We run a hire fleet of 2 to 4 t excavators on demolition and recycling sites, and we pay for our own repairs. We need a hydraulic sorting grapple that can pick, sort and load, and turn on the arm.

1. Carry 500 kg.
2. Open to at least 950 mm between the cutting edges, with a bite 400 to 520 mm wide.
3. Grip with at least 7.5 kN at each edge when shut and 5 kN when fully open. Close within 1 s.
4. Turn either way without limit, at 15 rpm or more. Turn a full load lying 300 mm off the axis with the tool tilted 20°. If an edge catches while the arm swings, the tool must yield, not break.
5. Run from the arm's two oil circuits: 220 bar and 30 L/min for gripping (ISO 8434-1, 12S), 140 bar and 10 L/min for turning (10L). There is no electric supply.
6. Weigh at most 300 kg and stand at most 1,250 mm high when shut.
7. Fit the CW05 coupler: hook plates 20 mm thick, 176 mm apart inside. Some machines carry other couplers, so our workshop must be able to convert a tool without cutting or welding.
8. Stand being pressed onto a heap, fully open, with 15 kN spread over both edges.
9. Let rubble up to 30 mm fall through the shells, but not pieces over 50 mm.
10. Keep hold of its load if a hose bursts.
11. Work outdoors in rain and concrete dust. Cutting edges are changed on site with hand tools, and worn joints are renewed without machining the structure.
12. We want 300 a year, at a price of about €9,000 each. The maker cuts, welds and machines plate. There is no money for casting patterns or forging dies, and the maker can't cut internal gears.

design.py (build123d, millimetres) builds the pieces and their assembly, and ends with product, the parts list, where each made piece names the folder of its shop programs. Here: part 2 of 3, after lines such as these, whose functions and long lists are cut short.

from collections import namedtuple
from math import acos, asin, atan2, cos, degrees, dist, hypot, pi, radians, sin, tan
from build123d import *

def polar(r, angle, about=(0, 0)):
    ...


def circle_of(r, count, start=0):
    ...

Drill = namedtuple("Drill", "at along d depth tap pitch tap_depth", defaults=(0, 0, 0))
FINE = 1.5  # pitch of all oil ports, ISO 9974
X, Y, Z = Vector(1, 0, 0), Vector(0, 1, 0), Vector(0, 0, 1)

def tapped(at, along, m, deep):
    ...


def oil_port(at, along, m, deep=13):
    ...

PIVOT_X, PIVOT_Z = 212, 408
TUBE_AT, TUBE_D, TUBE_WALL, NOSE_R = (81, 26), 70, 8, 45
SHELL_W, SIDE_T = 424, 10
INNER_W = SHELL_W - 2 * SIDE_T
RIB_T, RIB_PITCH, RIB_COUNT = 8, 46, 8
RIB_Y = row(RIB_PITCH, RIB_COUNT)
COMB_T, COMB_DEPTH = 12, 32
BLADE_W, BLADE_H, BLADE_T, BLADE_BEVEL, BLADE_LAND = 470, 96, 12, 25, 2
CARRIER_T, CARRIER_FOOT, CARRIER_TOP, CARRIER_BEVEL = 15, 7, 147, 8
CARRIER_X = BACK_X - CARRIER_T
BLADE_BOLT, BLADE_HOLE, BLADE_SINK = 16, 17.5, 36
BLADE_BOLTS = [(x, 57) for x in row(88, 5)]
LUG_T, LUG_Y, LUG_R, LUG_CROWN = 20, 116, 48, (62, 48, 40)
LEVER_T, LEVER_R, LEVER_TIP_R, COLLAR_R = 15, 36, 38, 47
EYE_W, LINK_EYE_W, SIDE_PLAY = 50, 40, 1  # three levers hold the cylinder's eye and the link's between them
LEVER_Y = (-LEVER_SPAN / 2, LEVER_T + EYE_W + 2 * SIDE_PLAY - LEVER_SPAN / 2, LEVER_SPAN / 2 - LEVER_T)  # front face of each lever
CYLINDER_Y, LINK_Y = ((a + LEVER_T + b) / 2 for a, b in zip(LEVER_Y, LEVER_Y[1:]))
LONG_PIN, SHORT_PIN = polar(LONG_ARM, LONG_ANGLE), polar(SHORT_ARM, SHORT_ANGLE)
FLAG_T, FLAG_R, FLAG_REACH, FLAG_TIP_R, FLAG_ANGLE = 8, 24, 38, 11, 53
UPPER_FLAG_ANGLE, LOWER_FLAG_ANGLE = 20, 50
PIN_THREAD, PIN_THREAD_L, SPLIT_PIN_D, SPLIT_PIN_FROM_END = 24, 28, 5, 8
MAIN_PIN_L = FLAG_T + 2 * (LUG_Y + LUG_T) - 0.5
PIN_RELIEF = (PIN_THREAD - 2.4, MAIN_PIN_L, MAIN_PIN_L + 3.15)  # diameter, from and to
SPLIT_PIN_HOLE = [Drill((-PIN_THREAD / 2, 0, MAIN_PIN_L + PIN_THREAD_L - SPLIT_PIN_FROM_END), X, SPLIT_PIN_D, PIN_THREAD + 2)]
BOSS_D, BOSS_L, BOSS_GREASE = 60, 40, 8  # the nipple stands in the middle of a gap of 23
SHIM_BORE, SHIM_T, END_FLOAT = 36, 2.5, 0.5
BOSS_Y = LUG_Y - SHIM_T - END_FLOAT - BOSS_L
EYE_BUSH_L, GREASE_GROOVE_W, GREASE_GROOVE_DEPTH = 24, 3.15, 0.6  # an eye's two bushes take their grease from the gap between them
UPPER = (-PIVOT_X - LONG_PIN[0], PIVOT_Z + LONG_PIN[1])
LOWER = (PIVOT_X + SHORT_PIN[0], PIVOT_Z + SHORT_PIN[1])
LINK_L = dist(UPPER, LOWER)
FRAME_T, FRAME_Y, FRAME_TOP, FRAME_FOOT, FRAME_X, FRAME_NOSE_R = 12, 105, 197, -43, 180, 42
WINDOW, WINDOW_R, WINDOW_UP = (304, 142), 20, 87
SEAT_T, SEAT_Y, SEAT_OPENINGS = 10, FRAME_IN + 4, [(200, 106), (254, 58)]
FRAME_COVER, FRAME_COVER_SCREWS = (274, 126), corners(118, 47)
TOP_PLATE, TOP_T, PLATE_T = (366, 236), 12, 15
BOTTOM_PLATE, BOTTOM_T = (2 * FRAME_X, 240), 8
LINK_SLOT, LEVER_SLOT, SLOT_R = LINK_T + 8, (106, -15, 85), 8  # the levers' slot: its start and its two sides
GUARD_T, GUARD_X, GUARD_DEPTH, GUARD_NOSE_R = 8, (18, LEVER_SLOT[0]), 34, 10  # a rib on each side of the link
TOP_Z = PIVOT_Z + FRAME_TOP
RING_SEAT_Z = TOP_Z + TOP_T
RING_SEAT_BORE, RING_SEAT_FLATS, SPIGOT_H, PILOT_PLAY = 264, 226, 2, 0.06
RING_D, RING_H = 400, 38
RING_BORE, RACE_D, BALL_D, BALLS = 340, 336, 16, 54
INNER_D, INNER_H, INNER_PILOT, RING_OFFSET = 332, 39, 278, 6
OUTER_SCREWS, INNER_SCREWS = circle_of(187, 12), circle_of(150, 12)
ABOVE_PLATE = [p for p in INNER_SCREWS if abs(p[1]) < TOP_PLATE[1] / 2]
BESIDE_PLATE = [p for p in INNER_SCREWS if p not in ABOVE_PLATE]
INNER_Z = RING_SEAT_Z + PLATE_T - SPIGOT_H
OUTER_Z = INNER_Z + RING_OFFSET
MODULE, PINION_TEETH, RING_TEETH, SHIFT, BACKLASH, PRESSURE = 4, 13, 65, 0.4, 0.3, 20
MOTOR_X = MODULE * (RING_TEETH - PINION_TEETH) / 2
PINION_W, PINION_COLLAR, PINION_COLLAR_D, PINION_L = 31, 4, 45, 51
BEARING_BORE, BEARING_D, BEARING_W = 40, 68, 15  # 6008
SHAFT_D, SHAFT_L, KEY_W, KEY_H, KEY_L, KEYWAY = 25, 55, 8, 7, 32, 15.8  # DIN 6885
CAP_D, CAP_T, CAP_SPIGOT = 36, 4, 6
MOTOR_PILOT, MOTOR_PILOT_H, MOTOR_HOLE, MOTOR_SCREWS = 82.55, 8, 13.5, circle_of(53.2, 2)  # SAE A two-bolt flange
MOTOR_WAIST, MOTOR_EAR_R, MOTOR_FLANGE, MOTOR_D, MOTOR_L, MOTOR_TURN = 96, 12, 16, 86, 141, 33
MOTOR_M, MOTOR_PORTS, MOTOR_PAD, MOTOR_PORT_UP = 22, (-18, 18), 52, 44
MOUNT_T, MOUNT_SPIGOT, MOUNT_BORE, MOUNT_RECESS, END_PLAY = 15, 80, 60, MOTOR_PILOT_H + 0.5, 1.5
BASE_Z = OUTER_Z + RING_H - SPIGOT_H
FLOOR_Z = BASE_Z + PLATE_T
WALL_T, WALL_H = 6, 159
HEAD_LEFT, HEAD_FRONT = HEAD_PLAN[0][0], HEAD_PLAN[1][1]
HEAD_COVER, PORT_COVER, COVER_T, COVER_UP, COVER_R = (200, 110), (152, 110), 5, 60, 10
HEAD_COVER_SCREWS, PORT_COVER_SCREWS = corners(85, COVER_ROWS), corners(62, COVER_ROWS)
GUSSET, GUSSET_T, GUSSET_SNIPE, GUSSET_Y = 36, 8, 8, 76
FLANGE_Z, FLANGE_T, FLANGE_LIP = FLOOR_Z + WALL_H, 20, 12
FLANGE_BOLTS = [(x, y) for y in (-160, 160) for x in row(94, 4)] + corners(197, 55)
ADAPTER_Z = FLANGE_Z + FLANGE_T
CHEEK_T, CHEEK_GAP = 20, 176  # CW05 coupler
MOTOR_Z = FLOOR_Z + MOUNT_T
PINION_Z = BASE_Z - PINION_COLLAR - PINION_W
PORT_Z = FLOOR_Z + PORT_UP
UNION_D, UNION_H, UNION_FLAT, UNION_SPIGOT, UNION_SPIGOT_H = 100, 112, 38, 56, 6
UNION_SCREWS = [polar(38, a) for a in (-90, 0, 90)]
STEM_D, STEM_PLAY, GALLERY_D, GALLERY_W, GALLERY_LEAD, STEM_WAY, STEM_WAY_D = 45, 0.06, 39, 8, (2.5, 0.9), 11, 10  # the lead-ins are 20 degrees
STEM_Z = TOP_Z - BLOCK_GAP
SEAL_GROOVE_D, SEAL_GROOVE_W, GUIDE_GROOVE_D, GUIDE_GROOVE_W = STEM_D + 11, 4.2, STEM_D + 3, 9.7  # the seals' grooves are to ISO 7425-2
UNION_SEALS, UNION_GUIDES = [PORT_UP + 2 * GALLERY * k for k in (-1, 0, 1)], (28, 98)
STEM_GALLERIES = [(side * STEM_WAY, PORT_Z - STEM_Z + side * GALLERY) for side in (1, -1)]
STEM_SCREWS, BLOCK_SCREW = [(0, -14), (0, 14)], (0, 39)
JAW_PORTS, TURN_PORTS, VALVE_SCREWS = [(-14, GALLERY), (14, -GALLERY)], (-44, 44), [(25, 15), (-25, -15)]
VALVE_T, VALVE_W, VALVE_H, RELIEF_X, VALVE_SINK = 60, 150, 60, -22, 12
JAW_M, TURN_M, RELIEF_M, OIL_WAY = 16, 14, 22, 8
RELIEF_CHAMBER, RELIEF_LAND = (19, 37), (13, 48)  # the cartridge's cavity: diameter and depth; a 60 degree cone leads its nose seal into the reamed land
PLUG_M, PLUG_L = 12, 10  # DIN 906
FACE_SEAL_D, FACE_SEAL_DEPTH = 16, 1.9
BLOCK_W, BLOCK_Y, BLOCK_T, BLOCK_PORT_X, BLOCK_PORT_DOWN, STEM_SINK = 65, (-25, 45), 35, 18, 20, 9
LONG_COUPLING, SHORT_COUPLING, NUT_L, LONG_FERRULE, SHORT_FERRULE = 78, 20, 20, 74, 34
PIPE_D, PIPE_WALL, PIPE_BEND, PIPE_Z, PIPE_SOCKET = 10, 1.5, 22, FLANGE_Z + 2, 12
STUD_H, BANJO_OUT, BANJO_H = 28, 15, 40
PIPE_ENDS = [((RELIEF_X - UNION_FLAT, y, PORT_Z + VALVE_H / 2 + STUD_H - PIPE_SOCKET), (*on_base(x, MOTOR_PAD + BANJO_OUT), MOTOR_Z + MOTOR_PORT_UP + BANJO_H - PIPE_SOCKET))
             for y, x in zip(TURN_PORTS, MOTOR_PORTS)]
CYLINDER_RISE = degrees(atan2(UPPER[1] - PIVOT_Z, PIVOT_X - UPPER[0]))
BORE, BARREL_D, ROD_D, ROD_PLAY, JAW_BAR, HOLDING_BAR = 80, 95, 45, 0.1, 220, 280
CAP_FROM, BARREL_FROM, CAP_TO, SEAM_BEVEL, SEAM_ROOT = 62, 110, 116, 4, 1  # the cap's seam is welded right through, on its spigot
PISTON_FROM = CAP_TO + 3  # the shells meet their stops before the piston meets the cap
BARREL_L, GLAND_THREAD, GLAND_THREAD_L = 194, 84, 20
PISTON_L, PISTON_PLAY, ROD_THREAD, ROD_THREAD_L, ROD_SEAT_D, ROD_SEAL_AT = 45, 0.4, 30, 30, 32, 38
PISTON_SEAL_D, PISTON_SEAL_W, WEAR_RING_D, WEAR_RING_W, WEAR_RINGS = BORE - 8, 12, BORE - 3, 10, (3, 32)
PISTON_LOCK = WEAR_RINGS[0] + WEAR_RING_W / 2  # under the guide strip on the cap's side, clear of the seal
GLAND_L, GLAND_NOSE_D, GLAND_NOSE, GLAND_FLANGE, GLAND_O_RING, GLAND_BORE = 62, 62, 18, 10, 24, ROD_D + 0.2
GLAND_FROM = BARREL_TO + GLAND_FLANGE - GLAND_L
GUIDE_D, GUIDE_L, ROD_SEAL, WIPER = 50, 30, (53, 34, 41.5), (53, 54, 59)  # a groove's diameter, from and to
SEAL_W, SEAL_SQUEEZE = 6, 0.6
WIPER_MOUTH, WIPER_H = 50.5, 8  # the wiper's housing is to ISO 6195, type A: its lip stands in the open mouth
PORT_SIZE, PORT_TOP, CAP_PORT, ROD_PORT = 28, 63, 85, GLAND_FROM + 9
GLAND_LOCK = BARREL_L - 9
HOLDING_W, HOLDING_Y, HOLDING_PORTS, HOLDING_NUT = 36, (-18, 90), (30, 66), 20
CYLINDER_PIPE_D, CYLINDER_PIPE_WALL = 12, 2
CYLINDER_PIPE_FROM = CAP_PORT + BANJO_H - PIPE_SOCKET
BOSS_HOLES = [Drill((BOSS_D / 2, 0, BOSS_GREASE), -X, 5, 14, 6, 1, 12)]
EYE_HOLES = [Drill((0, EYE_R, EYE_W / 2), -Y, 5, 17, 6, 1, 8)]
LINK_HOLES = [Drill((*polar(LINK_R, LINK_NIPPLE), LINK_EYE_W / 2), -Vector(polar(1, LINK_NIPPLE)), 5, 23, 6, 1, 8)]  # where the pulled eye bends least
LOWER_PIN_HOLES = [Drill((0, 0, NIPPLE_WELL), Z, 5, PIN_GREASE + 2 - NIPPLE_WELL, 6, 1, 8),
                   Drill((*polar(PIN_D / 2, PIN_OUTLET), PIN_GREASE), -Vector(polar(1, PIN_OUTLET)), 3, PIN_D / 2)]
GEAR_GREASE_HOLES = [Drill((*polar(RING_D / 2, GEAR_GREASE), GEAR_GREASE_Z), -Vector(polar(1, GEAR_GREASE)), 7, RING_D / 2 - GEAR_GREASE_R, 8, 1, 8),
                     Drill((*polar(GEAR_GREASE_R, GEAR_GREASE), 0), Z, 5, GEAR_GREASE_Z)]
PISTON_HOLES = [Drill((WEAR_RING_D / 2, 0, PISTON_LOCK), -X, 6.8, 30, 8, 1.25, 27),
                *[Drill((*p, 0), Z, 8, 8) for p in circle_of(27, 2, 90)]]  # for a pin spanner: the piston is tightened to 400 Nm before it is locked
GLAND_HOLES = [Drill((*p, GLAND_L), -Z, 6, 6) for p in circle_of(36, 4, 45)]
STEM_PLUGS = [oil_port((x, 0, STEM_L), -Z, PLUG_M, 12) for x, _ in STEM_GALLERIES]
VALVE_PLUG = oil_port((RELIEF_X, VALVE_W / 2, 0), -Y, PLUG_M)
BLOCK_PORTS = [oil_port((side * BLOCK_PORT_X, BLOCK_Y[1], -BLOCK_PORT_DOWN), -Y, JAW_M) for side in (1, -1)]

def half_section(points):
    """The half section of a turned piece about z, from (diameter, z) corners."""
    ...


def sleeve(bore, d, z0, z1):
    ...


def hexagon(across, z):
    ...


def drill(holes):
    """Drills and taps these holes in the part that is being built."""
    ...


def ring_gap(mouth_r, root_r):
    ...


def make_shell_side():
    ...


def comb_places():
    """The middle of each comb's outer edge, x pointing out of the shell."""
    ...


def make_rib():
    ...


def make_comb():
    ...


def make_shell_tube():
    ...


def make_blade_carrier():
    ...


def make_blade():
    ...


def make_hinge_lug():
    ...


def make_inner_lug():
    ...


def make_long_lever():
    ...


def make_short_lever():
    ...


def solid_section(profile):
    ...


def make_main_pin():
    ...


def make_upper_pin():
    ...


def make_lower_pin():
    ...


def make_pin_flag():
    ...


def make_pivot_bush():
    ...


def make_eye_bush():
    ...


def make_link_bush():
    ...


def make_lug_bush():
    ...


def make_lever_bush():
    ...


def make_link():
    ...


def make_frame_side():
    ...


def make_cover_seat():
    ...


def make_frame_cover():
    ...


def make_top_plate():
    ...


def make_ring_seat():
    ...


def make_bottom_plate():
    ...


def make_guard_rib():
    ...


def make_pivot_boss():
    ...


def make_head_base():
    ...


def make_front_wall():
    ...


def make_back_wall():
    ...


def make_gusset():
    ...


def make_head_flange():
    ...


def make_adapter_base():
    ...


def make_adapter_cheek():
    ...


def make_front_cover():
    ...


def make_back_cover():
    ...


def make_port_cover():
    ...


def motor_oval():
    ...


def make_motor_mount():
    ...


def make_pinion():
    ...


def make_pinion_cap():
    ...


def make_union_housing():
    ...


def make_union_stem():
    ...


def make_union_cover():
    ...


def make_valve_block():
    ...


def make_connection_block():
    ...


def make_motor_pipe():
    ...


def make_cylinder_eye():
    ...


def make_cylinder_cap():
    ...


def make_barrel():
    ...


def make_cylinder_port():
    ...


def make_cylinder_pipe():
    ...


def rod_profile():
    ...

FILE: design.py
ROD_GROOVES = [(ROD_THREAD - 3, ROD_THREAD_L - 4, ROD_THREAD_L + 1), (ROD_SEAT_D - 3, ROD_SEAL_AT - 1.325, ROD_SEAL_AT + 1.325)]  # thread relief, O-ring


def make_piston_rod():
    with BuildPart() as rod:
        revolve(solid_section(rod_profile()), Axis.Z)
        for d, z0, z1 in ROD_GROOVES:
            revolve(sleeve(d, ROD_D, z0, z1), Axis.Z, mode=Mode.SUBTRACT)
    return rod.part


def piston_profiles():
    d = BORE - PISTON_PLAY
    return ([(d - 1, 0), (d, 0.5), (d, PISTON_L - 0.5), (d - 1, PISTON_L)],
            [(ROD_THREAD, 0), (ROD_THREAD, ROD_THREAD_L), (ROD_SEAT_D, ROD_THREAD_L), (ROD_SEAT_D, PISTON_L - 1.5), (ROD_SEAT_D + 1.5, PISTON_L)])


PISTON_GROOVES = [(PISTON_SEAL_D, (PISTON_L - PISTON_SEAL_W) / 2, (PISTON_L + PISTON_SEAL_W) / 2), *[(WEAR_RING_D, z, z + WEAR_RING_W) for z in WEAR_RINGS]]


def make_piston():
    outside, inside = piston_profiles()
    with BuildPart() as piston:
        revolve(half_section(outside + inside[::-1]), Axis.Z)
        for d, z0, z1 in PISTON_GROOVES:
            revolve(sleeve(d, BORE, z0, z1), Axis.Z, mode=Mode.SUBTRACT)
        drill(PISTON_HOLES)
    return piston.part


def gland_profiles():
    d, flange = BORE - 0.08, GLAND_L - GLAND_FLANGE
    thread = flange - GLAND_THREAD_L + 2
    outside = [(GLAND_NOSE_D - 2, 0), (GLAND_NOSE_D, 1), (GLAND_NOSE_D, GLAND_NOSE), (d - 2, GLAND_NOSE), (d, GLAND_NOSE + 1.5), (d, thread),
               (GLAND_THREAD - 2, thread), (GLAND_THREAD, thread + 1), (GLAND_THREAD, flange), (BARREL_D, flange), (BARREL_D, GLAND_L - 1), (BARREL_D - 2, GLAND_L)]
    return outside, [(GUIDE_D + 1, 0), (GUIDE_D, 0.5), (GUIDE_D, GUIDE_L), (GLAND_BORE, GUIDE_L), (GLAND_BORE, WIPER[2]),
                     (WIPER_MOUTH, WIPER[2]), (WIPER_MOUTH, GLAND_L - 0.5), (WIPER_MOUTH + 1, GLAND_L)]


GLAND_GROOVES = [(BORE - 5, GLAND_O_RING - 2.075, GLAND_O_RING + 2.075), (GLAND_THREAD - 2.4, GLAND_L - GLAND_FLANGE - 3.15, GLAND_L - GLAND_FLANGE)]  # O-ring, thread relief


def make_gland():
    outside, inside = gland_profiles()
    with BuildPart() as gland:
        revolve(half_section(outside + inside[::-1]), Axis.Z)
        for d, z0, z1 in GLAND_GROOVES:
            revolve(sleeve(d, BARREL_D, z0, z1), Axis.Z, mode=Mode.SUBTRACT)
        for d, z0, z1 in (ROD_SEAL, WIPER):
            revolve(sleeve(0, d, z0, z1), Axis.Z, mode=Mode.SUBTRACT)
        drill(GLAND_HOLES)
    return gland.part


# ---- Bought units
def make_slew_outer_ring():
    with BuildPart() as ring:
        revolve(sleeve(RING_BORE, RING_D, 0, RING_H), Axis.Z)
        chamfer(ring.edges().filter_by(GeomType.CIRCLE), 0.8)
        with Locations((0, 0, RING_H / 2 - 1)):
            Torus(RACE_D / 2, BALL_D / 2 + 0.1, mode=Mode.SUBTRACT)
        with Locations(*OUTER_SCREWS):
            Hole(13.5 / 2)
        drill([Drill((*polar(RING_D / 2, 105), RING_H / 2 - 1), -Vector(polar(1, 105)), 3, 25, 6, 1, 8)])
    return ring.part


def make_slew_inner_ring():
    tip_r, root_r = MODULE * (RING_TEETH / 2 - 1 + SHIFT), MODULE * (RING_TEETH / 2 + 1.25 + SHIFT)
    gap = ring_gap(tip_r - 0.5, root_r)
    with BuildPart() as ring:
        revolve(sleeve(2 * tip_r, INNER_D, 0, INNER_H), Axis.Z)
        revolve(sleeve(0, INNER_PILOT, 0, SPIGOT_H + 1), Axis.Z, mode=Mode.SUBTRACT)
        with Locations(*[(*p, RING_OFFSET + RING_H / 2 - 1) for p in circle_of(RACE_D / 2, BALLS, 1)]):
            Sphere(BALL_D / 2)
        with BuildSketch():
            with Locations(*INNER_SCREWS):
                Circle(12 / 2)
        extrude(amount=26, mode=Mode.SUBTRACT)
        with BuildSketch():
            with PolarLocations(0, RING_TEETH):
                add(gap)
        extrude(amount=INNER_H, mode=Mode.SUBTRACT)
    return ring.part


def make_slew_seal():  # a V-ring, drawn as it sits stretched on the inner ring
    lip = RING_OFFSET + 0.3
    with BuildPart() as seal:
        revolve(half_section([(INNER_D + d, z) for d, z in ((-0.4, 0), (13, 0), (13, 3), (5, 4), (14, lip - 1), (14, lip), (10, lip), (-0.4, 5))]), Axis.Z)
    return seal.part


def make_motor():
    with BuildPart() as motor:
        extrude(motor_oval(), MOTOR_FLANGE)
        with Locations(*MOTOR_SCREWS):
            Hole(MOTOR_HOLE / 2)
        revolve(solid_section([(MOTOR_PILOT, -MOTOR_PILOT_H), (MOTOR_PILOT, 0), (MOTOR_D, 0), (MOTOR_D, 90), (MOTOR_D - 3, 91), (MOTOR_D, 92), (MOTOR_D, 116),
                               (MOTOR_D - 3, 117), (MOTOR_D, 118), (MOTOR_D, MOTOR_L - 10), (MOTOR_D - 6, MOTOR_L - 7)]), Axis.Z)
        with BuildSketch(Plane.XY.offset(MOTOR_L - 7)):
            with PolarLocations(31, 7):
                RegularPolygon(6.5, 6, major_radius=False)
        extrude(amount=7)
        with Locations((0, 0, MOTOR_PORT_UP)):
            Box(68, MOTOR_PAD, 34, align=(Align.CENTER, Align.MIN, Align.CENTER))
        revolve(sleeve(0, 30.1, -MOTOR_PILOT_H, 30.1), Axis.Z, mode=Mode.SUBTRACT)
        drill([oil_port((x, MOTOR_PAD, MOTOR_PORT_UP), -Y, MOTOR_M) for x in MOTOR_PORTS])
    return motor.part


SHOULDER = PINION_Z + PINION_L - MOTOR_Z
KEY_AT = 4 + KEY_L / 2 - SHAFT_L


def key_outline():
    with BuildSketch(Plane.YZ.offset(SHAFT_D / 2 - 4)) as sketch:
        with Locations((0, KEY_AT)):
            SlotOverall(KEY_L, KEY_W, rotation=90)
    return sketch.sketch


def make_motor_shaft():
    with BuildPart() as shaft:
        revolve(solid_section([(SHAFT_D - 2, -SHAFT_L), (SHAFT_D - 0.02, 1 - SHAFT_L), (SHAFT_D - 0.02, SHOULDER), (30, SHOULDER), (30, 30)]), Axis.Z)
        extrude(key_outline(), KEY_H, mode=Mode.SUBTRACT)
        drill([tapped((0, 0, -SHAFT_L), Z, 8, 20)])
    return shaft.part


def make_key():
    with BuildPart() as key:
        extrude(key_outline(), KEY_H)
    return key.part


def make_ring(bore, d, width):
    with BuildPart() as ring:
        revolve(sleeve(bore, d, 0, width), Axis.Z)
    return ring.part


def make_wear_ring():
    with BuildPart() as ring:
        revolve(sleeve(WEAR_RING_D, BORE - 0.04, 0, WEAR_RING_W - 0.2), Axis.Z, 355)
    return ring.part


def make_union_guide():
    with BuildPart() as ring:
        revolve(sleeve(STEM_D, GUIDE_GROOVE_D, 0.1 - GUIDE_GROOVE_W / 2, GUIDE_GROOVE_W / 2 - 0.1), Axis.Z, 355)
    return ring.part


def make_union_seal():
    half = [(SEAL_GROOVE_D, SEAL_GROOVE_W / 2 - 0.2), (STEM_D + 1, SEAL_GROOVE_W / 2 - 0.2), (STEM_D - 2.5 * SEAL_SQUEEZE, 1)]
    with BuildPart() as seal:
        revolve(half_section([(d, -z) for d, z in half] + half[::-1]), Axis.Z)
    return seal.part


def make_piston_seal():
    half = [(PISTON_SEAL_D, PISTON_SEAL_W / 2 - 0.1), (PISTON_SEAL_D + 3, PISTON_SEAL_W / 2 - 0.1), (BORE + 2 * SEAL_SQUEEZE, 1.5)]
    with BuildPart() as seal:
        revolve(half_section([(d, -z) for d, z in half] + half[::-1]), Axis.Z)
    return seal.part


def make_wiper():
    d, width, heel, lip = WIPER[0], WIPER[2] - WIPER[1] - 0.2, ROD_D + 1, ROD_D - 2 * SEAL_SQUEEZE
    with BuildPart() as wiper:
        revolve(half_section([(heel, 0), (d, 0), (d, width), (WIPER_MOUTH - 1, width), (heel, WIPER_H), (lip, WIPER_H), (lip, WIPER_H - 1), (heel, width - 1)]), Axis.Z)
    return wiper.part


def make_disc_spring():  # DIN 2093
    with BuildPart() as spring:
        revolve(half_section([(50, 0), (50, 3), (25.4, 4), (25.4, 1)]), Axis.Z)
    return spring.part


def make_o_ring(bore, cord):
    with BuildPart() as ring:
        Torus((bore + cord) / 2, cord / 2)
    return ring.part


def make_relief_cartridge():
    """Its nose has an O-ring between back-up rings, and its hexagon a sealing ring."""
    nose, tip = RELIEF_LAND[0] - 0.04, 1 - RELIEF_LAND[1]
    with BuildPart() as valve:
        revolve(solid_section([(nose - 1, tip), (nose, tip + 1), (nose, -26), (18, -26), (18, -14), (RELIEF_M, -14), (RELIEF_M, 0),
                               (20, 0), (20, 77), (14, 77), (14, 84), (11, 86)]), Axis.Z)
        extrude(hexagon(25, 0), 12)
        extrude(hexagon(24, 68), 9)
        extrude(hexagon(6, 80), 6, mode=Mode.SUBTRACT)
    return valve.part


def make_coupling(stud, across, length, thread):
    """Stud coupling, ISO 8434-1; the stud points to -z."""
    with BuildPart() as coupling:
        revolve(solid_section([(stud, -12), (stud, 0), (thread, 0), (thread, length + 12)]), Axis.Z)
        extrude(hexagon(across, 0), 10)
        Hole(OIL_WAY / 2)
    return coupling.part


def make_hose_end(thread, across, ferrule, length):
    """Swivel nut and crimped ferrule."""
    end = NUT_L + length
    with BuildPart() as fitting:
        extrude(hexagon(across, 1), NUT_L - 2)
        revolve(solid_section([(across, 0.5), (across, NUT_L), (ferrule - 6, NUT_L), (ferrule - 6, NUT_L + 3), (ferrule - 2, NUT_L + 3), (ferrule, NUT_L + 5),
                               (ferrule, end - 6), (ferrule + 1, end - 4), (ferrule + 1, end)]), Axis.Z)
        revolve(sleeve(0, thread, 0, 12), Axis.Z, mode=Mode.SUBTRACT)
        Hole(OIL_WAY / 2)
    return fitting.part


def make_pipe_coupling():
    with BuildPart() as coupling:
        revolve(solid_section([(TURN_M, -12), (TURN_M, 0), (16, 0), (16, STUD_H)]), Axis.Z)
        extrude(hexagon(19, 0), 8)
        extrude(hexagon(19, STUD_H - 15), 15)
        revolve(sleeve(0, PIPE_D, STUD_H - PIPE_SOCKET, STUD_H), Axis.Z, mode=Mode.SUBTRACT)
        Hole(PIPE_D / 2 - PIPE_WALL)
    return coupling.part


def make_banjo(stud, across, pipe=0, nut=0):
    """The stud points to -z, the outlet to +y: a nut and cutting ring for this pipe, or else a cone for a hose end."""
    outlet, reach = Plane((0, 0, BANJO_OUT), z_dir=Y), BANJO_H if pipe else SHORT_COUPLING + 12
    with BuildPart() as banjo:
        revolve(solid_section([(stud, -12), (stud, 0), (stud + 8, 0), (stud + 8, 2 * BANJO_OUT)]), Axis.Z)
        extrude(hexagon(across, 2 * BANJO_OUT), 8)
        with BuildSketch(outlet):
            Circle((pipe + 6 if pipe else 20) / 2)
        extrude(amount=reach)
        if pipe:
            extrude(outlet.location * hexagon(nut, reach - 15), 15)
            with BuildSketch(outlet.offset(reach)):
                Circle(pipe / 2)
            extrude(amount=-PIPE_SOCKET, mode=Mode.SUBTRACT)
        drill([Drill((0, 0, -12), Z, 10, 12 + BANJO_OUT + 3), Drill((0, reach, BANJO_OUT), -Y, OIL_WAY, reach)])
    return banjo.part


def make_holding_valve():
    """Its hollow screw points to -z, its pipe's nut to +y, and its two supply ports to +x; the poppets inside aren't drawn."""
    start, end = HOLDING_Y
    nut, adjuster = Plane((0, end, BANJO_OUT), z_dir=Y), Plane((0, start, BANJO_OUT), z_dir=-Y)
    with BuildPart() as valve:
        with Locations((0, start)):
            Box(HOLDING_W, end - start, 2 * BANJO_OUT, align=(Align.CENTER, Align.MIN, Align.MIN))
        revolve(sleeve(0, JAW_M, -12, 0), Axis.Z)
        extrude(hexagon(22, 2 * BANJO_OUT), 8)
        extrude(nut.location * hexagon(24, 0), HOLDING_NUT)
        extrude(adjuster.location * hexagon(19, 0), 20)
        with BuildSketch(nut.offset(HOLDING_NUT)):
            Circle(CYLINDER_PIPE_D / 2)
        extrude(amount=-PIPE_SOCKET, mode=Mode.SUBTRACT)
        drill([*[oil_port((HOLDING_W / 2, y, BANJO_OUT), -X, JAW_M) for y in HOLDING_PORTS], Drill((0, 0, -12), Z, 10, 12 + BANJO_OUT + 3),
               Drill((0, 0, BANJO_OUT), Y, OIL_WAY, HOLDING_PORTS[0]), Drill((0, end + HOLDING_NUT, BANJO_OUT), -Y, OIL_WAY, end + HOLDING_NUT - HOLDING_PORTS[1])])
    return valve.part


def make_nipple(m=6, across=7):
    with BuildPart() as nipple:
        revolve(solid_section([(m, -5.5), (m, 3), (4.5, 4), (4.5, 6.5), (6.5, 8), (6.5, 9), (4, 11)]), Axis.Z)
        extrude(hexagon(across, 0), 3)
    return nipple.part


# ---- Standard fasteners
SOCKET = {8: (13, 6), 10: (16, 8), 12: (18, 10), 14: (21, 12)}  # ISO 4762: head, key


def make_screw(m, length):
    head, key = SOCKET[m]
    with BuildPart() as screw:
        revolve(solid_section([(m - 1.2, -length), (m, 0.6 - length), (m, 0), (head, 0), (head, 0.9 * m), (head - 0.18 * m, m)]), Axis.Z)
        extrude(hexagon(key, 0.45 * m), m, mode=Mode.SUBTRACT)
    return screw.part


def make_countersunk_screw(m, length):
    with BuildPart() as screw:
        revolve(solid_section([(m - 2, -length), (m, 1 - length), (m, -0.62 * m), (2.24 * m, 0)]), Axis.Z)
        extrude(hexagon(10, -5), 5, mode=Mode.SUBTRACT)
    return screw.part


def make_set_screw(m, length):
    with BuildPart() as screw:
        revolve(solid_section([(m - 1.2, -length), (m, 0.6 - length), (m, 0)]), Axis.Z)
        extrude(hexagon(m / 2, -0.4 * length), length, mode=Mode.SUBTRACT)
    return screw.part


def nut_blank(across, height):
    corner = across / cos(radians(30))
    return solid_section([(across, 0), (corner + 0.4, height / 10), (corner + 0.4, height * 0.9), (across, height)])


def make_nut(m, across, height, collar=0):
    with BuildPart() as nut:
        extrude(hexagon(across, 0), height)
        revolve(nut_blank(across, height), Axis.Z, mode=Mode.INTERSECT)
        if collar:
            revolve(solid_section([(0.94 * across, height), (0.8 * across, height + collar)]), Axis.Z)
        Hole(m / 2)
    return nut.part


def make_weld_nut():  # DIN 928
    with BuildPart() as nut:
        Box(19, 19, 9.5, align=(Align.CENTER, Align.CENTER, Align.MIN))
        Hole(12 / 2)
    return nut.part


def make_castle_nut():
    with BuildPart() as nut:
        extrude(hexagon(36, 0), 11)
        revolve(sleeve(0, 34, 0, 20), Axis.Z)
        Hole(PIN_THREAD / 2)
        with BuildSketch(Plane.XY.offset(12)):
            with PolarLocations(0, 3, angular_range=180):
                Rectangle(40, SPLIT_PIN_D + 0.5)
        extrude(amount=8, mode=Mode.SUBTRACT)
    return nut.part


def make_split_pin():
    with BuildPart() as pin:
        revolve(sleeve(0, 4.6, -36, 2), Axis.Z)
        with Locations(Pos(0, 0, 5.5) * Rot(0, 90, 0)):
            Torus(3.4, 1.5)
        with Locations(*[Pos(0, 0, -35) * Rot(spread, 0, 0) for spread in (-50, 50)]):
            Box(4, 2, 10, align=(Align.CENTER, Align.CENTER, Align.MAX))
    return pin.part


# ---- Places
def at(origin, z_dir=Z, x_dir=None):
    return Plane(origin, x_dir=x_dir, z_dir=z_dir).location


def upright(y, thickness):
    """A plate in the front view's plane, with its front face at y."""
    return at((0, y + thickness, 0), -Y, X)


def copies(name, *numbers):
    """Name-a to Name-b; with one number, Name-1 to that one."""
    first, last = numbers if len(numbers) == 2 else (1, *numbers)
    return [f"{name}-{k}" for k in range(first, last + 1)]


def mouth(place, hole):
    return place * at(hole.at, -hole.along)


if __name__ == "__main__":
    left, right = Pos(-PIVOT_X, 0, PIVOT_Z) * Rot(0, 0, 180), Pos(PIVOT_X, 0, PIVOT_Z)
    shells = left, right
    faces = Pos(), Rot(0, 0, 180)  # front, back
    axis = Vector(-cos(radians(CYLINDER_RISE)), 0, sin(radians(CYLINDER_RISE)))
    across = Y.cross(axis)
    cylinder = at((PIVOT_X, CYLINDER_Y, PIVOT_Z), axis, across)
    barrel, piston, gland = (cylinder * Pos(0, 0, z) for z in (BARREL_FROM, PISTON_FROM, GLAND_FROM))
    eyes = [at((PIVOT_X, CYLINDER_Y - EYE_W / 2, PIVOT_Z), Y, axis), at((UPPER[0], CYLINDER_Y + EYE_W / 2, UPPER[1]), -Y, -axis)]
    ports = [cylinder * Pos(0, 0, z) for z in (CAP_PORT, ROD_PORT)]
    cap_banjo, holding_valve = ports[0] * at((PORT_TOP, 0, 0), X, Y), ports[1] * at((PORT_TOP, 0, 0), X, -Y)
    link = at((UPPER[0], LINK_Y + LINK_EYE_W / 2, UPPER[1]), -Y, (LOWER[0] - UPPER[0], 0, LOWER[1] - UPPER[1]))
    bosses = [at((x, side * BOSS_Y, PIVOT_Z), side * Y, Z) for side in (-1, 1) for x in (-PIVOT_X, PIVOT_X)]
    main_pins = [at((side * PIVOT_X, -LUG_Y - LUG_T - FLAG_T, PIVOT_Z), Y, (side * cos(radians(FLAG_ANGLE)), 0, sin(radians(FLAG_ANGLE)))) for side in (-1, 1)]
    upper_pin = at((UPPER[0], LEVER_Y[0] - FLAG_T, UPPER[1]), Y, (-cos(radians(UPPER_FLAG_ANGLE)), 0, sin(radians(UPPER_FLAG_ANGLE))))
    lower_pin = at((LOWER[0], LEVER_Y[1] - FLAG_T, LOWER[1]), Y, (cos(radians(LOWER_FLAG_ANGLE)), 0, sin(radians(LOWER_FLAG_ANGLE))))
    pins = [*main_pins, upper_pin, lower_pin]
    pin_backs = [p * Pos(0, 0, FLAG_T + 2 * (LUG_Y + LUG_T)) for p in main_pins]
    carriers = [s * at((CARRIER_X, 0, -PIVOT_Z), X, Y) for s in shells]
    frame_covers = [f * at((0, -SEAT_Y, PIVOT_Z + WINDOW_UP), -Y, X) for f in faces]
    head_covers = [f * at((0, HEAD_FRONT, FLOOR_Z + COVER_UP), -Y, X) for f in faces]
    port_cover = at((HEAD_LEFT, 0, FLOOR_Z + COVER_UP), -X, -Y)
    frame_screws = [c * Pos(*p, COVER_T) for c in frame_covers for p in FRAME_COVER_SCREWS]
    head_screws = [*[c * Pos(*p, COVER_T) for c in head_covers for p in HEAD_COVER_SCREWS], *[port_cover * Pos(*p, COVER_T) for p in PORT_COVER_SCREWS]]
    shaft, valve, block = Pos(MOTOR_X, 0, MOTOR_Z), Pos(-UNION_FLAT, 0, PORT_Z), Pos(0, 0, STEM_Z)
    motor = shaft * Rot(0, 0, MOTOR_TURN)
    jaw_inlets = [valve * at((-VALVE_T, y, z), -X, Y) for y, z in JAW_PORTS]
    turn_inlets = [valve * at((-VALVE_T, y, 0), -X, Y) for y in TURN_PORTS]
    inner_ports = [*[block * at(h.at, Y, side * Z) for h, side in zip(BLOCK_PORTS, (1, -1))],
                   *[at((holding_valve * Pos(HOLDING_W / 2, y, BANJO_OUT)).position, -Y, side * Z) for y, side in zip(HOLDING_PORTS, (1, -1))]]
    inner_outlets = [p * at((0, SHORT_COUPLING, BANJO_OUT), Y, X) for p in inner_ports]
    pipes = [at(a, Z, (b[0] - a[0], b[1] - a[1], 0)) for a, b in PIPE_ENDS]
    down = Rot(180, 0, 0)

    shell_side, rib, comb, shell_tube, carrier, blade = make_shell_side(), make_rib(), make_comb(), make_shell_tube(), make_blade_carrier(), make_blade()
    hinge_lug, long_lever, short_lever, main_pin, flag = make_hinge_lug(), make_long_lever(), make_short_lever(), make_main_pin(), make_pin_flag()
    pivot_bush, eye_bush, link_bush, boss, eye, port = make_pivot_bush(), make_eye_bush(), make_link_bush(), make_pivot_boss(), make_cylinder_eye(), make_cylinder_port()
    guard_rib, shim = make_guard_rib(), make_ring(SHIM_BORE, BOSS_D, SHIM_T)
    lug_bush, lever_bush = make_lug_bush(), make_lever_bush()
    frame_side, cover_seat, frame_cover, cheek, gusset = make_frame_side(), make_cover_seat(), make_frame_cover(), make_adapter_cheek(), make_gusset()
    screw = {size: make_screw(*size) for size in ((8, 25), (8, 40), (10, 12), (10, 20), (10, 60), (10, 130), (12, 20), (12, 25), (12, 30), (12, 45), (12, 50), (14, 60))}
    cover_washer, flange_washer, lock_washer = make_ring(13, 24, 2.5), make_ring(15, 24, 2.5), make_ring(14.2, 21.1, 3)
    flange_nut, blade_nut, blade_bolt = make_nut(14, 21, 12.8, 4.2), make_nut(BLADE_BOLT, 24, 14.8), make_countersunk_screw(BLADE_BOLT, 50)
    castle_nut, split_pin, disc_spring = make_castle_nut(), make_split_pin(), make_disc_spring()
    nipple, face_seal, union_seal, union_guide, wear_ring = make_nipple(), make_o_ring(11, 2.5), make_union_seal(), make_union_guide(), make_wear_ring()
    jaw_coupling, turn_coupling, short_coupling = make_coupling(JAW_M, 22, LONG_COUPLING, 20), make_coupling(TURN_M, 19, LONG_COUPLING, 16), make_banjo(JAW_M, 22)
    jaw_hose_end, turn_hose_end, short_hose_end = make_hose_end(20, 24, 21, LONG_FERRULE), make_hose_end(16, 19, 20, LONG_FERRULE), make_hose_end(20, 24, 19, SHORT_FERRULE)
    motor_pipe, pipe_coupling, banjo, plug, weld_nut = make_motor_pipe(), make_pipe_coupling(), make_banjo(MOTOR_M, 27, PIPE_D, 19), make_set_screw(PLUG_M, PLUG_L), make_weld_nut()

    assembly = Compound(children=[
        Pos(0, 0, ADAPTER_Z) * make_adapter_base(),  # Adapter base-1
        *[Pos(0, 0, ADAPTER_Z + PLATE_T) * upright(y, CHEEK_T) * cheek for y in (-CHEEK_GAP / 2 - CHEEK_T, CHEEK_GAP / 2)],  # Adapter cheek
        *[Pos(*p, ADAPTER_Z + PLATE_T) * lock_washer for p in FLANGE_BOLTS],  # Lock washer
        *[Pos(*p, ADAPTER_Z + PLATE_T + 3) * screw[14, 60] for p in FLANGE_BOLTS],  # Flange bolt
        *[Pos(*p, FLANGE_Z) * down * flange_washer for p in FLANGE_BOLTS],  # Flange washer
        *[Pos(*p, FLANGE_Z - 2.5) * down * flange_nut for p in FLANGE_BOLTS],  # Flange nut
        Pos(0, 0, FLANGE_Z) * make_head_flange(),  # Head flange-1
        Pos(0, 0, FLOOR_Z) * make_front_wall(),  # Front wall-1
        Pos(0, 0, FLOOR_Z) * make_back_wall(),  # Back wall-1
        Pos(0, 0, BASE_Z) * make_head_base(),  # Head base-1
        *[at((HEAD_LEFT, y + GUSSET_T / 2, FLANGE_Z), -Y, -X) * gusset for y in (-GUSSET_Y, GUSSET_Y)],  # Gusset
        head_covers[0] * make_front_cover(),  # Front cover-1
        head_covers[1] * make_back_cover(),  # Back cover-1
        port_cover * make_port_cover(),  # Port cover-1
        *[p * cover_washer for p in frame_screws + head_screws],  # Cover washer
        *[p * Pos(0, 0, 2.5) * screw[12, 20] for p in frame_screws],  # Frame screw
        *[p * Pos(0, 0, 2.5) * screw[12, 25] for p in head_screws],  # Head screw
        *[p * Pos(0, 0, -COVER_T - WALL_T) * down * weld_nut for p in head_screws],  # Weld nut
        motor * Pos(0, 0, -MOUNT_T) * make_motor_mount(),  # Motor mount-1
        motor * make_motor(),  # Motor-1
        shaft * make_motor_shaft(),  # Motor shaft-1
        shaft * make_key(),  # Key-1

        *[motor * Pos(*p, MOTOR_FLANGE) * screw[12, 45] for p in MOTOR_SCREWS],  # Motor screw
        Pos(MOTOR_X, 0, BASE_Z) * make_ring(50.1, BEARING_D, BEARING_W),  # Bearing outer ring-1
        Pos(MOTOR_X, 0, BASE_Z) * make_ring(BEARING_BORE, 50, BEARING_W),  # Bearing inner ring-1
        Pos(MOTOR_X, 0, PINION_Z) * make_pinion(),  # Pinion-1
        Pos(MOTOR_X, 0, PINION_Z - CAP_T) * make_pinion_cap(),  # Pinion cap-1
        Pos(MOTOR_X, 0, PINION_Z - CAP_T) * down * screw[8, 25],  # Pinion screw-1
        Pos(0, 0, OUTER_Z) * make_slew_outer_ring(),  # Slew outer ring-1
        Pos(0, 0, INNER_Z) * make_slew_inner_ring(),  # Slew inner ring-1
        Pos(0, 0, INNER_Z) * make_slew_seal(),  # Slew seal-1
        *[Pos(*p, OUTER_Z) * down * screw[12, 50] for p in OUTER_SCREWS],  # Ring screw
        *[Pos(*p, TOP_Z) * down * screw[12, 45] for p in ABOVE_PLATE],  # Plate screw
        *[Pos(*p, RING_SEAT_Z) * down * screw[12, 30] for p in BESIDE_PLATE],  # Seat screw
        Pos(0, 0, FLOOR_Z) * make_union_housing(),  # Union housing-1
        *[Pos(0, 0, FLOOR_Z + z) * union_seal for z in UNION_SEALS],  # Union seal
        *[Pos(0, 0, FLOOR_Z + z) * union_guide for z in UNION_GUIDES],  # Union guide ring
        Pos(0, 0, FLOOR_Z + UNION_H) * make_union_cover(),  # Union cover-1
        *[Pos(*p, FLOOR_Z + UNION_H + COVER_T) * screw[10, 130] for p in UNION_SCREWS],  # Union screw
        valve * make_valve_block(),  # Valve block-1
        *[valve * at((-FACE_SEAL_DEPTH / 2, y, z), X) * face_seal for y, z in JAW_PORTS],  # Face seal
        *[valve * at((VALVE_SINK - VALVE_T, y, z), -X) * screw[10, 60] for y, z in VALVE_SCREWS],  # Valve screw
        valve * at((RELIEF_X, -VALVE_W / 2, 0), -Y, X) * make_relief_cartridge(),  # Relief cartridge-1
        mouth(valve, VALVE_PLUG) * plug,  # Valve plug-1
        *[p * jaw_coupling for p in jaw_inlets],  # Jaw coupling
        *[p * turn_coupling for p in turn_inlets],  # Slew coupling
        *[p * Pos(0, 0, LONG_COUPLING) * jaw_hose_end for p in jaw_inlets],  # Jaw hose end
        *[p * Pos(0, 0, LONG_COUPLING) * turn_hose_end for p in turn_inlets],  # Slew hose end
        *[valve * Pos(RELIEF_X, y, VALVE_H / 2) * pipe_coupling for y in TURN_PORTS],  # Pipe coupling
        *[motor * at((x, MOTOR_PAD, MOTOR_PORT_UP), Y, -X) * banjo for x in MOTOR_PORTS],  # Banjo
        *[p * motor_pipe for p in pipes],  # Motor pipe
        *[f * Pos(0, 0, PIVOT_Z) * upright(-FRAME_Y, FRAME_T) * frame_side for f in faces],  # Frame side
        *[c * Pos(0, 0, -SEAT_T) * cover_seat for c in frame_covers],  # Cover seat
        *[c * frame_cover for c in frame_covers],  # Frame cover
        Pos(0, 0, TOP_Z) * make_top_plate(),  # Top plate-1
        Pos(0, 0, RING_SEAT_Z) * make_ring_seat(),  # Ring seat-1
        Pos(0, 0, PIVOT_Z + FRAME_FOOT - BOTTOM_T) * make_bottom_plate(),  # Bottom plate-1
        *[Pos(0, 0, PIVOT_Z + FRAME_FOOT - BOTTOM_T) * upright(y, GUARD_T) * guard_rib for y in (LINK_Y - LINK_SLOT / 2 - GUARD_T, LINK_Y + LINK_SLOT / 2)],  # Guard rib
        *[p * boss for p in bosses],  # Pivot boss
        *[p * pivot_bush for p in bosses],  # Pivot bush
        block * make_union_stem(),  # Union stem-1
        *[mouth(block, h) * plug for h in STEM_PLUGS],  # Stem plug
        block * make_connection_block(),  # Connection block-1
        *[block * Pos(x, 0, -FACE_SEAL_DEPTH / 2) * face_seal for x, _ in STEM_GALLERIES],  # Face seal
        *[block * Pos(*p, STEM_SINK - BLOCK_T) * down * screw[8, 40] for p in STEM_SCREWS],  # Stem screw
        Pos(*BLOCK_SCREW, TOP_Z) * down * screw[10, 12],  # Block screw-1
        *[p * short_coupling for p in inner_ports],  # Short coupling
        *[p * short_hose_end for p in inner_outlets],  # Short hose end
        *[s * upright(y, SIDE_T) * shell_side for s in shells for y in (-SHELL_W / 2, INNER_W / 2)],  # Shell side
        *[s * upright(y - RIB_T / 2, RIB_T) * rib for s in shells for y in RIB_Y],  # Rib
        *[s * upright(0, 0) * p * at((-COMB_DEPTH, -COMB_T / 2, 0), Y, Z) * comb for s in shells for p in comb_places()],  # Comb
        *[s * upright(-INNER_W / 2, INNER_W) * Pos(*TUBE_AT) * shell_tube for s in shells],  # Shell tube
        *[c * carrier for c in carriers],  # Blade carrier
        *[c * Pos(0, 0, CARRIER_T) * blade for c in carriers],  # Blade
        *[c * Pos(*p) * down * blade_bolt for c in carriers for p in BLADE_BOLTS],  # Blade bolt
        *[c * Pos(*p, CARRIER_T + BLADE_T) * blade_nut for c in carriers for p in BLADE_BOLTS],  # Blade nut
        *[s * upright(y, LUG_T) * hinge_lug for s in shells for y in (-LUG_Y - LUG_T, LUG_Y)],  # Hinge lug
        *[s * upright(y, SHIM_T) * shim for s in shells for y in (-LUG_Y, LUG_Y - SHIM_T)],  # Shim
        *[left * upright(-y - LEVER_T, LEVER_T) * long_lever for y in LEVER_Y],  # Long lever
        right * upright(LEVER_Y[0], LEVER_T) * make_inner_lug(),  # Inner lug-1
        *[right * upright(y, LEVER_T) * short_lever for y in LEVER_Y[1:]],  # Short lever
        *[s * upright(y, LUG_T) * lug_bush for s in shells for y in (-LUG_Y - LUG_T, LUG_Y)],  # Lug bush
        *[left * upright(-y - LEVER_T, LEVER_T) * Pos(*p) * lever_bush for p in ((0, 0), LONG_PIN) for y in LEVER_Y],  # Lever bush
        *[right * upright(y, LEVER_T) * lever_bush for y in LEVER_Y],  # Lever bush
        *[right * upright(y, LEVER_T) * Pos(*SHORT_PIN) * lever_bush for y in LEVER_Y[1:]],  # Lever bush
        *[p * main_pin for p in main_pins],  # Main pin
        upper_pin * make_upper_pin(),  # Upper pin-1
        lower_pin * make_lower_pin(),  # Lower pin-1
        *[p * flag for p in pins],  # Pin flag
        *[p * Pos(FLAG_REACH, 0) * down * screw[10, 20] for p in pins],  # Flag screw
        *[p * disc_spring for p in pin_backs],  # Disc spring
        *[p * Pos(0, 0, 4) * castle_nut for p in pin_backs],  # Castle nut
        *[p * at(SPLIT_PIN_HOLE[0].at, -X, Z) * Pos(0, 0, 5) * split_pin for p in main_pins],  # Split pin
        link * make_link(),  # Link-1
        *[link * Pos(x, 0) * link_bush for x in (0, LINK_L)],  # Link bush
        *[e * eye for e in eyes],  # Cylinder eye
        *[e * Pos(0, 0, z) * eye_bush for e in eyes for z in (0, EYE_W - EYE_BUSH_L)],  # Eye bush
        cylinder * make_cylinder_cap(),  # Cylinder cap-1
        barrel * make_barrel(),  # Barrel-1
        *[p * port for p in ports],  # Cylinder port
        holding_valve * make_holding_valve(),  # Holding valve-1
        cap_banjo * make_banjo(JAW_M, 22, CYLINDER_PIPE_D, 24),  # Cylinder banjo-1
        cylinder * Pos(PORT_TOP + BANJO_OUT, 0, CYLINDER_PIPE_FROM) * make_cylinder_pipe(),  # Cylinder pipe-1
        piston * make_piston_rod(),  # Piston rod-1
        piston * make_piston(),  # Piston-1
        piston * Pos(0, 0, ROD_SEAL_AT) * make_o_ring(ROD_GROOVES[1][0], 2),  # Rod O-ring-1
        piston * at((ROD_THREAD / 2 + 20, 0, PISTON_LOCK), X) * make_set_screw(8, 20),  # Piston lock screw-1
        piston * Pos(0, 0, PISTON_L / 2) * make_piston_seal(),  # Piston seal-1
        *[piston * Pos(0, 0, z + 0.1) * wear_ring for z in WEAR_RINGS],  # Wear ring
        gland * make_gland(),  # Gland-1
        gland * make_ring(ROD_D, GUIDE_D + 0.05, GUIDE_L),  # Guide bush-1
        gland * Pos(0, 0, GLAND_O_RING) * make_o_ring(GLAND_GROOVES[0][0], 3),  # Gland O-ring-1
        gland * Pos(0, 0, ROD_SEAL[1]) * make_ring(ROD_D - 2 * SEAL_SQUEEZE, ROD_SEAL[0], SEAL_W),  # Rod seal-1
        gland * Pos(0, 0, WIPER[1]) * make_wiper(),  # Wiper-1
        barrel * at((GLAND_THREAD / 2 + 6, 0, GLAND_LOCK), X) * make_set_screw(5, 6),  # Gland lock screw-1
        *[mouth(p, BOSS_HOLES[0]) * nipple for p in bosses],  # Grease nipple
        mouth(link, LINK_HOLES[0]) * nipple,  # Grease nipple-5
        mouth(lower_pin, LOWER_PIN_HOLES[0]) * nipple,  # Grease nipple-6
        *[mouth(e, EYE_HOLES[0]) * nipple for e in eyes],  # Grease nipple
        at((*polar(RING_D / 2, 105), OUTER_Z + RING_H / 2 - 1), polar(1, 105)) * nipple,  # Grease nipple-9
        mouth(Pos(0, 0, BASE_Z), GEAR_GREASE_HOLES[0]) * make_nipple(8, 9),  # Gear nipple-1
    ])

    # ---- The product
    BLACK, BRIGHT, ZINC, RUBBER = "#35312f paint", "steel", "zinc steel", "black rubber"
    S235, S355, WEAR, C45, PIN_STEEL = "mild steel S235", "structural steel S355", "wear steel 450 HB", "steel C45", "alloy steel 42CrMo4"

    def thread(male, d, pitch, start, end):
        ends = [(0, 0, z) if isinstance(z, (int, float)) else z for z in (start, end)]
        return {"male": male, "d": d, "pitch": pitch, "from": ends[0], "to": ends[1]}

    def made(material, finish, *names, **more):
        return {n: {"folder": n.lower().replace(" ", "_"), "material": material, "finish": finish, **more} for n in names}

    def bought(name, finish=ZINC, material="steel", **more):
        return {"bought": name, "finish": finish, "material": material, **more}

    def seal(name, material="TPU"):
        return bought(name, RUBBER, material)

    def banjo_coupling(name, stud, *more):
        return bought(name, threads=[thread(True, stud, FINE, 0, -12), *more])

    def coupling(name, stud, length, nose):
        return bought(name, threads=[thread(True, stud, FINE, 0, -12), thread(True, nose, FINE, length, length + 12)])

    MOTOR = "orbital hydraulic motor BMP 100, 100 cm3, 190 Nm at 140 bar, SAE A two-bolt flange, 25 mm keyed shaft, ports M22x1.5"
    SLEW_RING = "four-point ball slewing ring bearing 400 x 255 x 44, internal gear module 4, 65 teeth"
    BEARING = "ball bearing 6008-2RS 40x68x15"
    pieces = {
        **made(S355, BLACK, "Adapter base", "Adapter cheek", "Head flange", "Head base", "Gusset", "Front cover", "Back cover", "Port cover",
               "Frame side", "Cover seat", "Frame cover", "Top plate", "Ring seat", "Bottom plate", "Guard rib", "Pivot boss", "Comb", "Blade carrier", "Hinge lug",
               "Long lever", "Inner lug", "Short lever", "Pin flag", "Link", "Cylinder eye", "Cylinder cap", "Cylinder port", "Front wall", "Back wall"),
        **made(WEAR, BLACK, "Shell side", "Rib", "Blade"),
        **made("structural steel S690", BLACK, "Shell tube"),
        **made(S355, ZINC, "Motor mount", "Union cover", "Valve block", "Connection block", "Pinion cap"),
        **made(S235, ZINC, "Motor pipe", "Cylinder pipe"),
        **made(C45, ZINC, "Union housing"),
        **made(PIN_STEEL, "chrome", "Union stem"),
        **made("case-hardening steel 16MnCr5", "blackened steel", "Pinion"),
        **made("case-hardening steel 16MnCr5", BRIGHT, "Pivot bush", "Eye bush", "Link bush", "Lug bush", "Lever bush"),
        **made(PIN_STEEL, "blackened steel", "Upper pin", "Lower pin"),
        **made(PIN_STEEL, "blackened steel", "Main pin", threads=[thread(True, PIN_THREAD, FINE, PIN_RELIEF[2], MAIN_PIN_L + PIN_THREAD_L)]),
        **made(S355, BLACK, "Barrel", threads=[thread(False, GLAND_THREAD, FINE, BARREL_L - GLAND_THREAD_L + 1.15, BARREL_L)]),
        **made(C45, ZINC, "Gland", threads=[thread(True, GLAND_THREAD, FINE, GLAND_L - GLAND_FLANGE - GLAND_THREAD_L + 2, GLAND_GROOVES[1][1])]),
        **made(C45, BRIGHT, "Piston", threads=[thread(False, ROD_THREAD, 2, 0, ROD_THREAD_L)]),
        **made(C45, "chrome", "Piston rod", threads=[thread(True, ROD_THREAD, 2, 0, ROD_GROOVES[0][1])]),
        "Motor": bought(MOTOR, "black paint", "cast iron", grams=5400, threads=[thread(False, MOTOR_M, FINE, (x, MOTOR_PAD, MOTOR_PORT_UP), (x, MOTOR_PAD - 13, MOTOR_PORT_UP)) for x in MOTOR_PORTS]),
        "Motor shaft": bought(MOTOR, BRIGHT, grams=500, threads=[thread(False, 8, 1.25, -SHAFT_L, 20 - SHAFT_L)]),
        "Key": bought("parallel key DIN 6885 A 8x7x32", BRIGHT),
        "Bearing outer ring": bought(BEARING, BRIGHT, grams=120),
        "Bearing inner ring": bought(BEARING, BRIGHT, grams=70),
        "Slew outer ring": bought(SLEW_RING, BLACK, grams=9200, threads=[thread(False, 6, 1, *[(*polar(RING_D / 2 - r, 105), RING_H / 2 - 1) for r in (0, 8)])]),
        "Slew inner ring": bought(SLEW_RING, "blackened steel", grams=9600, threads=[thread(False, 12, 1.75, (*p, 0), (*p, 26)) for p in INNER_SCREWS]),
        "Slew seal": seal("V-ring seal VL-325, for seats of 310 to 335 mm, NBR", "rubber NBR"),
        "Relief cartridge": bought("two-way relief valve cartridge M22x1.5, 170 bar, 30 L/min", "brass", grams=250, threads=[thread(True, RELIEF_M, FINE, 0, -14)]),
        "Holding valve": bought(f"counterbalance valve, banjo-mounted, {HOLDING_BAR} bar, 60 L/min, pilot ratio 4, ports M16x1.5", grams=900, threads=[
            thread(True, JAW_M, FINE, 0, -12), *[thread(False, JAW_M, FINE, (HOLDING_W / 2, y, BANJO_OUT), (HOLDING_W / 2 - 13, y, BANJO_OUT)) for y in HOLDING_PORTS]]),
        # Each stud has its own sealing ring under the hexagon, and the plugs are tapered and set with sealant; they are drawn plain
        "Jaw coupling": coupling("extra-long stud coupling ISO 8434-1 12S, M16x1.5", JAW_M, LONG_COUPLING, 20),
        "Slew coupling": coupling("extra-long stud coupling ISO 8434-1 10L, M14x1.5", TURN_M, LONG_COUPLING, 16),
        "Short coupling": banjo_coupling("banjo elbow 12S, M16x1.5", JAW_M, thread(True, 20, FINE, (0, SHORT_COUPLING, BANJO_OUT), (0, SHORT_COUPLING + 12, BANJO_OUT))),
        "Jaw hose end": bought("hose end DKOS 12S with long ferrule", threads=[thread(False, 20, FINE, 0.5, 12)]),
        "Slew hose end": bought("hose end DKOL 10L with long ferrule", threads=[thread(False, 16, FINE, 0.5, 12)]),
        "Short hose end": bought("hose end DKOS 12S with ferrule", threads=[thread(False, 20, FINE, 0.5, 12)]),
        "Pipe coupling": bought("stud coupling ISO 8434-1 10L, M14x1.5, with nut and cutting ring", threads=[thread(True, TURN_M, FINE, 0, -12)]),
        "Banjo": banjo_coupling("banjo coupling 10L, M22x1.5, with nut and cutting ring", MOTOR_M),
        "Cylinder banjo": banjo_coupling("banjo coupling 12S, M16x1.5, with nut and cutting ring", JAW_M),
        **{n: bought("screw plug DIN 906 M12x1.5", threads=[thread(True, PLUG_M, FINE, 0, -PLUG_L)]) for n in ("Valve plug", "Stem plug")},
        "Grease nipple": bought("grease nipple DIN 71412 A M6x1", threads=[thread(True, 6, 1, 0, -5.5)]),
        "Gear nipple": bought("grease nipple DIN 71412 A M8x1", threads=[thread(True, 8, 1, 0, -5.5)]),
        # The O-rings are NBR, 90 Shore, for the jaws' pressure
        "Face seal": {"bought": "ORING 11x2.5"}, "Rod O-ring": {"bought": "ORING 29x2"}, "Gland O-ring": {"bought": "ORING 75x3"},
        "Union seal": seal("double-acting rotary seal 45x56x4.2, polyurethane with anti-extrusion rings, 350 bar"),
        "Piston seal": seal("double-acting compact piston seal 80x72x12, polyurethane with anti-extrusion rings, 400 bar"),
        "Rod seal": seal("U-cup rod seal 45x53x6, polyurethane, 400 bar"),
        "Wiper": seal("wiper 45x53x5/8, ISO 6195 type A, polyurethane"),
        "Wear ring": bought("split piston guide strip 80x77x9.8, PTFE", "black plastic", "PTFE", flexible=True),
        "Union guide ring": bought("split rod guide strip 45x48x9.5, PTFE", "black plastic", "PTFE", flexible=True),
        "Guide bush": bought("wrapped plain bearing bush 45x50x30, ISO 3547", "bronze", "phosphor bronze"),
        "Shim": bought("bucket pin shim washer 36x60x2.5, picked from a set of 0.5 to 5 to suit the gap", BRIGHT),
        "Flange bolt": {"bought": "ISO4762 M14x60", "finish": ZINC}, "Flange washer": bought("small plain washer ISO 7092 M14, 15x24x2.5"), "Flange nut": {"bought": "ISO7040 M14"},
        "Lock washer": bought("spring lock washer DIN 7980 M14"),
        # Cap screws are class 10.9; every screw and plain nut from here on goes in with threadlocker
        "Frame screw": {"bought": "ISO4762 M12x20", "finish": ZINC}, "Head screw": {"bought": "ISO4762 M12x25", "finish": ZINC}, "Cover washer": {"bought": "ISO7089 M12"},
        "Weld nut": bought("square weld nut DIN 928 M12", BLACK, threads=[thread(False, 12, 1.75, 0, 9.5)]),
        **{n: {"bought": f"ISO4762 M12x{length}", "finish": "blackened steel"} for n, length in (("Ring screw", 50), ("Plate screw", 45), ("Seat screw", 30))},
        "Motor screw": {"bought": "ISO4762 M12x45"}, "Valve screw": {"bought": "ISO4762 M10x60"},
        "Union screw": {"bought": "ISO4762 M10x130"}, "Block screw": {"bought": "ISO4762 M10x12"},
        "Pinion screw": {"bought": "ISO4762 M8x25"}, "Stem screw": {"bought": "ISO4762 M8x40"},
        "Flag screw": {"bought": "ISO4762 M10x20", "finish": "blackened steel"},
        "Piston lock screw": {"bought": "ISO4026 M8x20"}, "Gland lock screw": {"bought": "ISO4026 M5x6"},
        "Blade bolt": bought("countersunk socket screw M16x50, ISO 10642, class 10.9", "blackened steel", threads=[thread(True, BLADE_BOLT, 2, -10, -50)]),
        "Blade nut": {"bought": "ISO4032 M16", "finish": "blackened steel"},
        "Castle nut": bought("castle nut DIN 937 M24x1.5", "blackened steel", threads=[thread(False, PIN_THREAD, FINE, 0, 12)]),
        "Disc spring": bought("disc spring washer DIN 2093 50x25.4x3", "blackened steel"),
        "Split pin": bought("split pin ISO 1234 5x45", set=True),
    }

    def one(*names):
        return [f"{n}-1" for n in names]

    def shell_parts(k):
        return [*copies("Shell side", 2 * k - 1, 2 * k), *copies("Rib", RIB_COUNT * (k - 1) + 1, RIB_COUNT * k), *copies("Comb", 2 * k - 1, 2 * k),
                *copies("Hinge lug", 2 * k - 1, 2 * k), *copies("Lug bush", 2 * k - 1, 2 * k), *lever_bushes[k], *copies("Shim", 2 * k - 1, 2 * k), *copies("Blade bolt", 5 * k - 4, 5 * k), *copies("Blade nut", 5 * k - 4, 5 * k),
                *[f"{n}-{k}" for n in ("Shell tube", "Blade carrier", "Blade", "Main pin", "Pin flag", "Flag screw", "Disc spring", "Castle nut", "Split pin")]]

    levers = {1: copies("Long lever", 3), 2: ["Inner lug-1", *copies("Short lever", 2)]}
    lever_bushes = {1: copies("Lever bush", 6), 2: copies("Lever bush", 7, 11)}  # those on the main pin come first
    bodies = {
        "head": one("Adapter base", "Head base"),
        "motor shaft": one("Motor shaft", "Key", "Bearing inner ring", "Pinion", "Pinion cap", "Pinion screw"),
        "frame": [*one("Top plate", "Ring seat", "Bottom plate", "Slew inner ring", "Slew seal", "Union stem", "Connection block", "Block screw"),
                  *[c for n in ("Frame side", "Cover seat", "Frame cover", "Guard rib", "Stem screw", "Stem plug", "Short coupling", "Short hose end") for c in copies(n, 2)],
                  *copies("Pivot boss", 4), *copies("Pivot bush", 4), *copies("Grease nipple", 4), *copies("Frame screw", 8), *copies("Cover washer", 8),
                  *copies("Plate screw", 6), *copies("Seat screw", 6), *copies("Face seal", 3, 4)],
        "left shell": [*shell_parts(1), *levers[1], "Upper pin-1", "Pin flag-3", "Flag screw-3"],
        "right shell": [*shell_parts(2), *levers[2], "Lower pin-1", "Pin flag-4", "Flag screw-4", "Grease nipple-6"],
        "barrel": [*one("Barrel", "Cylinder cap", "Cylinder eye", "Gland", "Guide bush", "Gland O-ring", "Rod seal", "Wiper", "Gland lock screw", "Holding valve", "Cylinder pipe", "Cylinder banjo"),
                   *copies("Cylinder port", 2), *copies("Eye bush", 2), *copies("Short coupling", 3, 4), *copies("Short hose end", 3, 4), "Grease nipple-7"],
        "rod": [*one("Piston rod", "Piston", "Rod O-ring", "Piston lock screw", "Piston seal"), *copies("Wear ring", 2), "Cylinder eye-2", *copies("Eye bush", 3, 4), "Grease nipple-8"],
        "link": ["Link-1", *copies("Link bush", 2), "Grease nipple-5"],
    }

    def joined(how, these, those):
        return [[a, b, how] for a in these for b in those]

    def shell_welds(k):
        sides, ribs, combs = copies("Shell side", 2 * k - 1, 2 * k), copies("Rib", RIB_COUNT * (k - 1) + 1, RIB_COUNT * k), copies("Comb", 2 * k - 1, 2 * k)
        return [*joined("weld", levers[k] + copies("Hinge lug", 2 * k - 1, 2 * k), [f"Shell tube-{k}"]),
                *joined("weld", ribs + sides, [f"Shell tube-{k}", f"Blade carrier-{k}", *combs])]

    walls, frame_sides = one("Front wall", "Back wall"), copies("Frame side", 2)
    joins = [  # MAG fillet welds, but for the butt seams of the head's walls, the pins, the barrel and the cylinder's eyes; no beads are drawn
        *joined("weld", copies("Adapter cheek", 2), one("Adapter base")),
        *joined("weld", walls, one("Head base", "Head flange")), [*walls, "weld"],
        *[[f"Gusset-{k}", other, "weld"] for k, wall in enumerate(walls, 1) for other in (wall, "Head flange-1")],
        *[[f"Weld nut-{k}", walls[p.position.Y > 0], "weld"] for k, p in enumerate(head_screws, 1)],
        *joined("weld", frame_sides, one("Top plate", "Bottom plate")), ["Ring seat-1", "Top plate-1", "weld"], *joined("weld", copies("Guard rib", 2), one("Bottom plate")),
        *[[f"Cover seat-{k}", f"Frame side-{k}", "weld"] for k in (1, 2)],
        *[[f"Pivot boss-{k}", f"Frame side-{(k + 1) // 2}", "weld"] for k in (1, 2, 3, 4)],
        *shell_welds(1), *shell_welds(2),
        *[[f"Pin flag-{k}", pin, "weld"] for k, pin in enumerate([*copies("Main pin", 2), "Upper pin-1", "Lower pin-1"], 1)],
        *joined("weld", ["Cylinder cap-1", "Cylinder port-2"], one("Barrel")), *joined("weld", one("Cylinder eye", "Cylinder port"), one("Cylinder cap")),
        ["Cylinder eye-2", "Piston rod-1", "weld"],
        *[[f"Pivot bush-{k}", f"Pivot boss-{k}", "press"] for k in (1, 2, 3, 4)],
        *[[f"Lug bush-{k}", f"Hinge lug-{k}", "press"] for k in (1, 2, 3, 4)],
        *[[a, b, "press"] for a, b in zip(lever_bushes[1] + lever_bushes[2], 2 * levers[1] + levers[2] + levers[2][1:])],
        *[[f"Eye bush-{k}", f"Cylinder eye-{(k + 1) // 2}", "press"] for k in (1, 2, 3, 4)], *joined("press", copies("Link bush", 2), one("Link")),
        ["Guide bush-1", "Gland-1", "press"], ["Bearing outer ring-1", "Motor mount-1", "press"], ["Bearing inner ring-1", "Pinion-1", "press"],
        *[[f"Motor pipe-{k}", f"{fitting}-{k}", "crimp"] for k in (1, 2) for fitting in ("Pipe coupling", "Banjo")],  # cutting rings under nuts that can be undone
        *joined("crimp", one("Cylinder pipe"), one("Holding valve", "Cylinder banjo")),
    ]

    # ---- Order of assembly
    def put(names, way=None, travel=60):
        step = {"put": [names] if isinstance(names, str) else names}
        return {**step, "from": way, "travel": travel} if way else step

    def out_of(place):
        return place.z_axis.direction

    def group(name, *steps):
        return {"group": name, "steps": list(steps)}
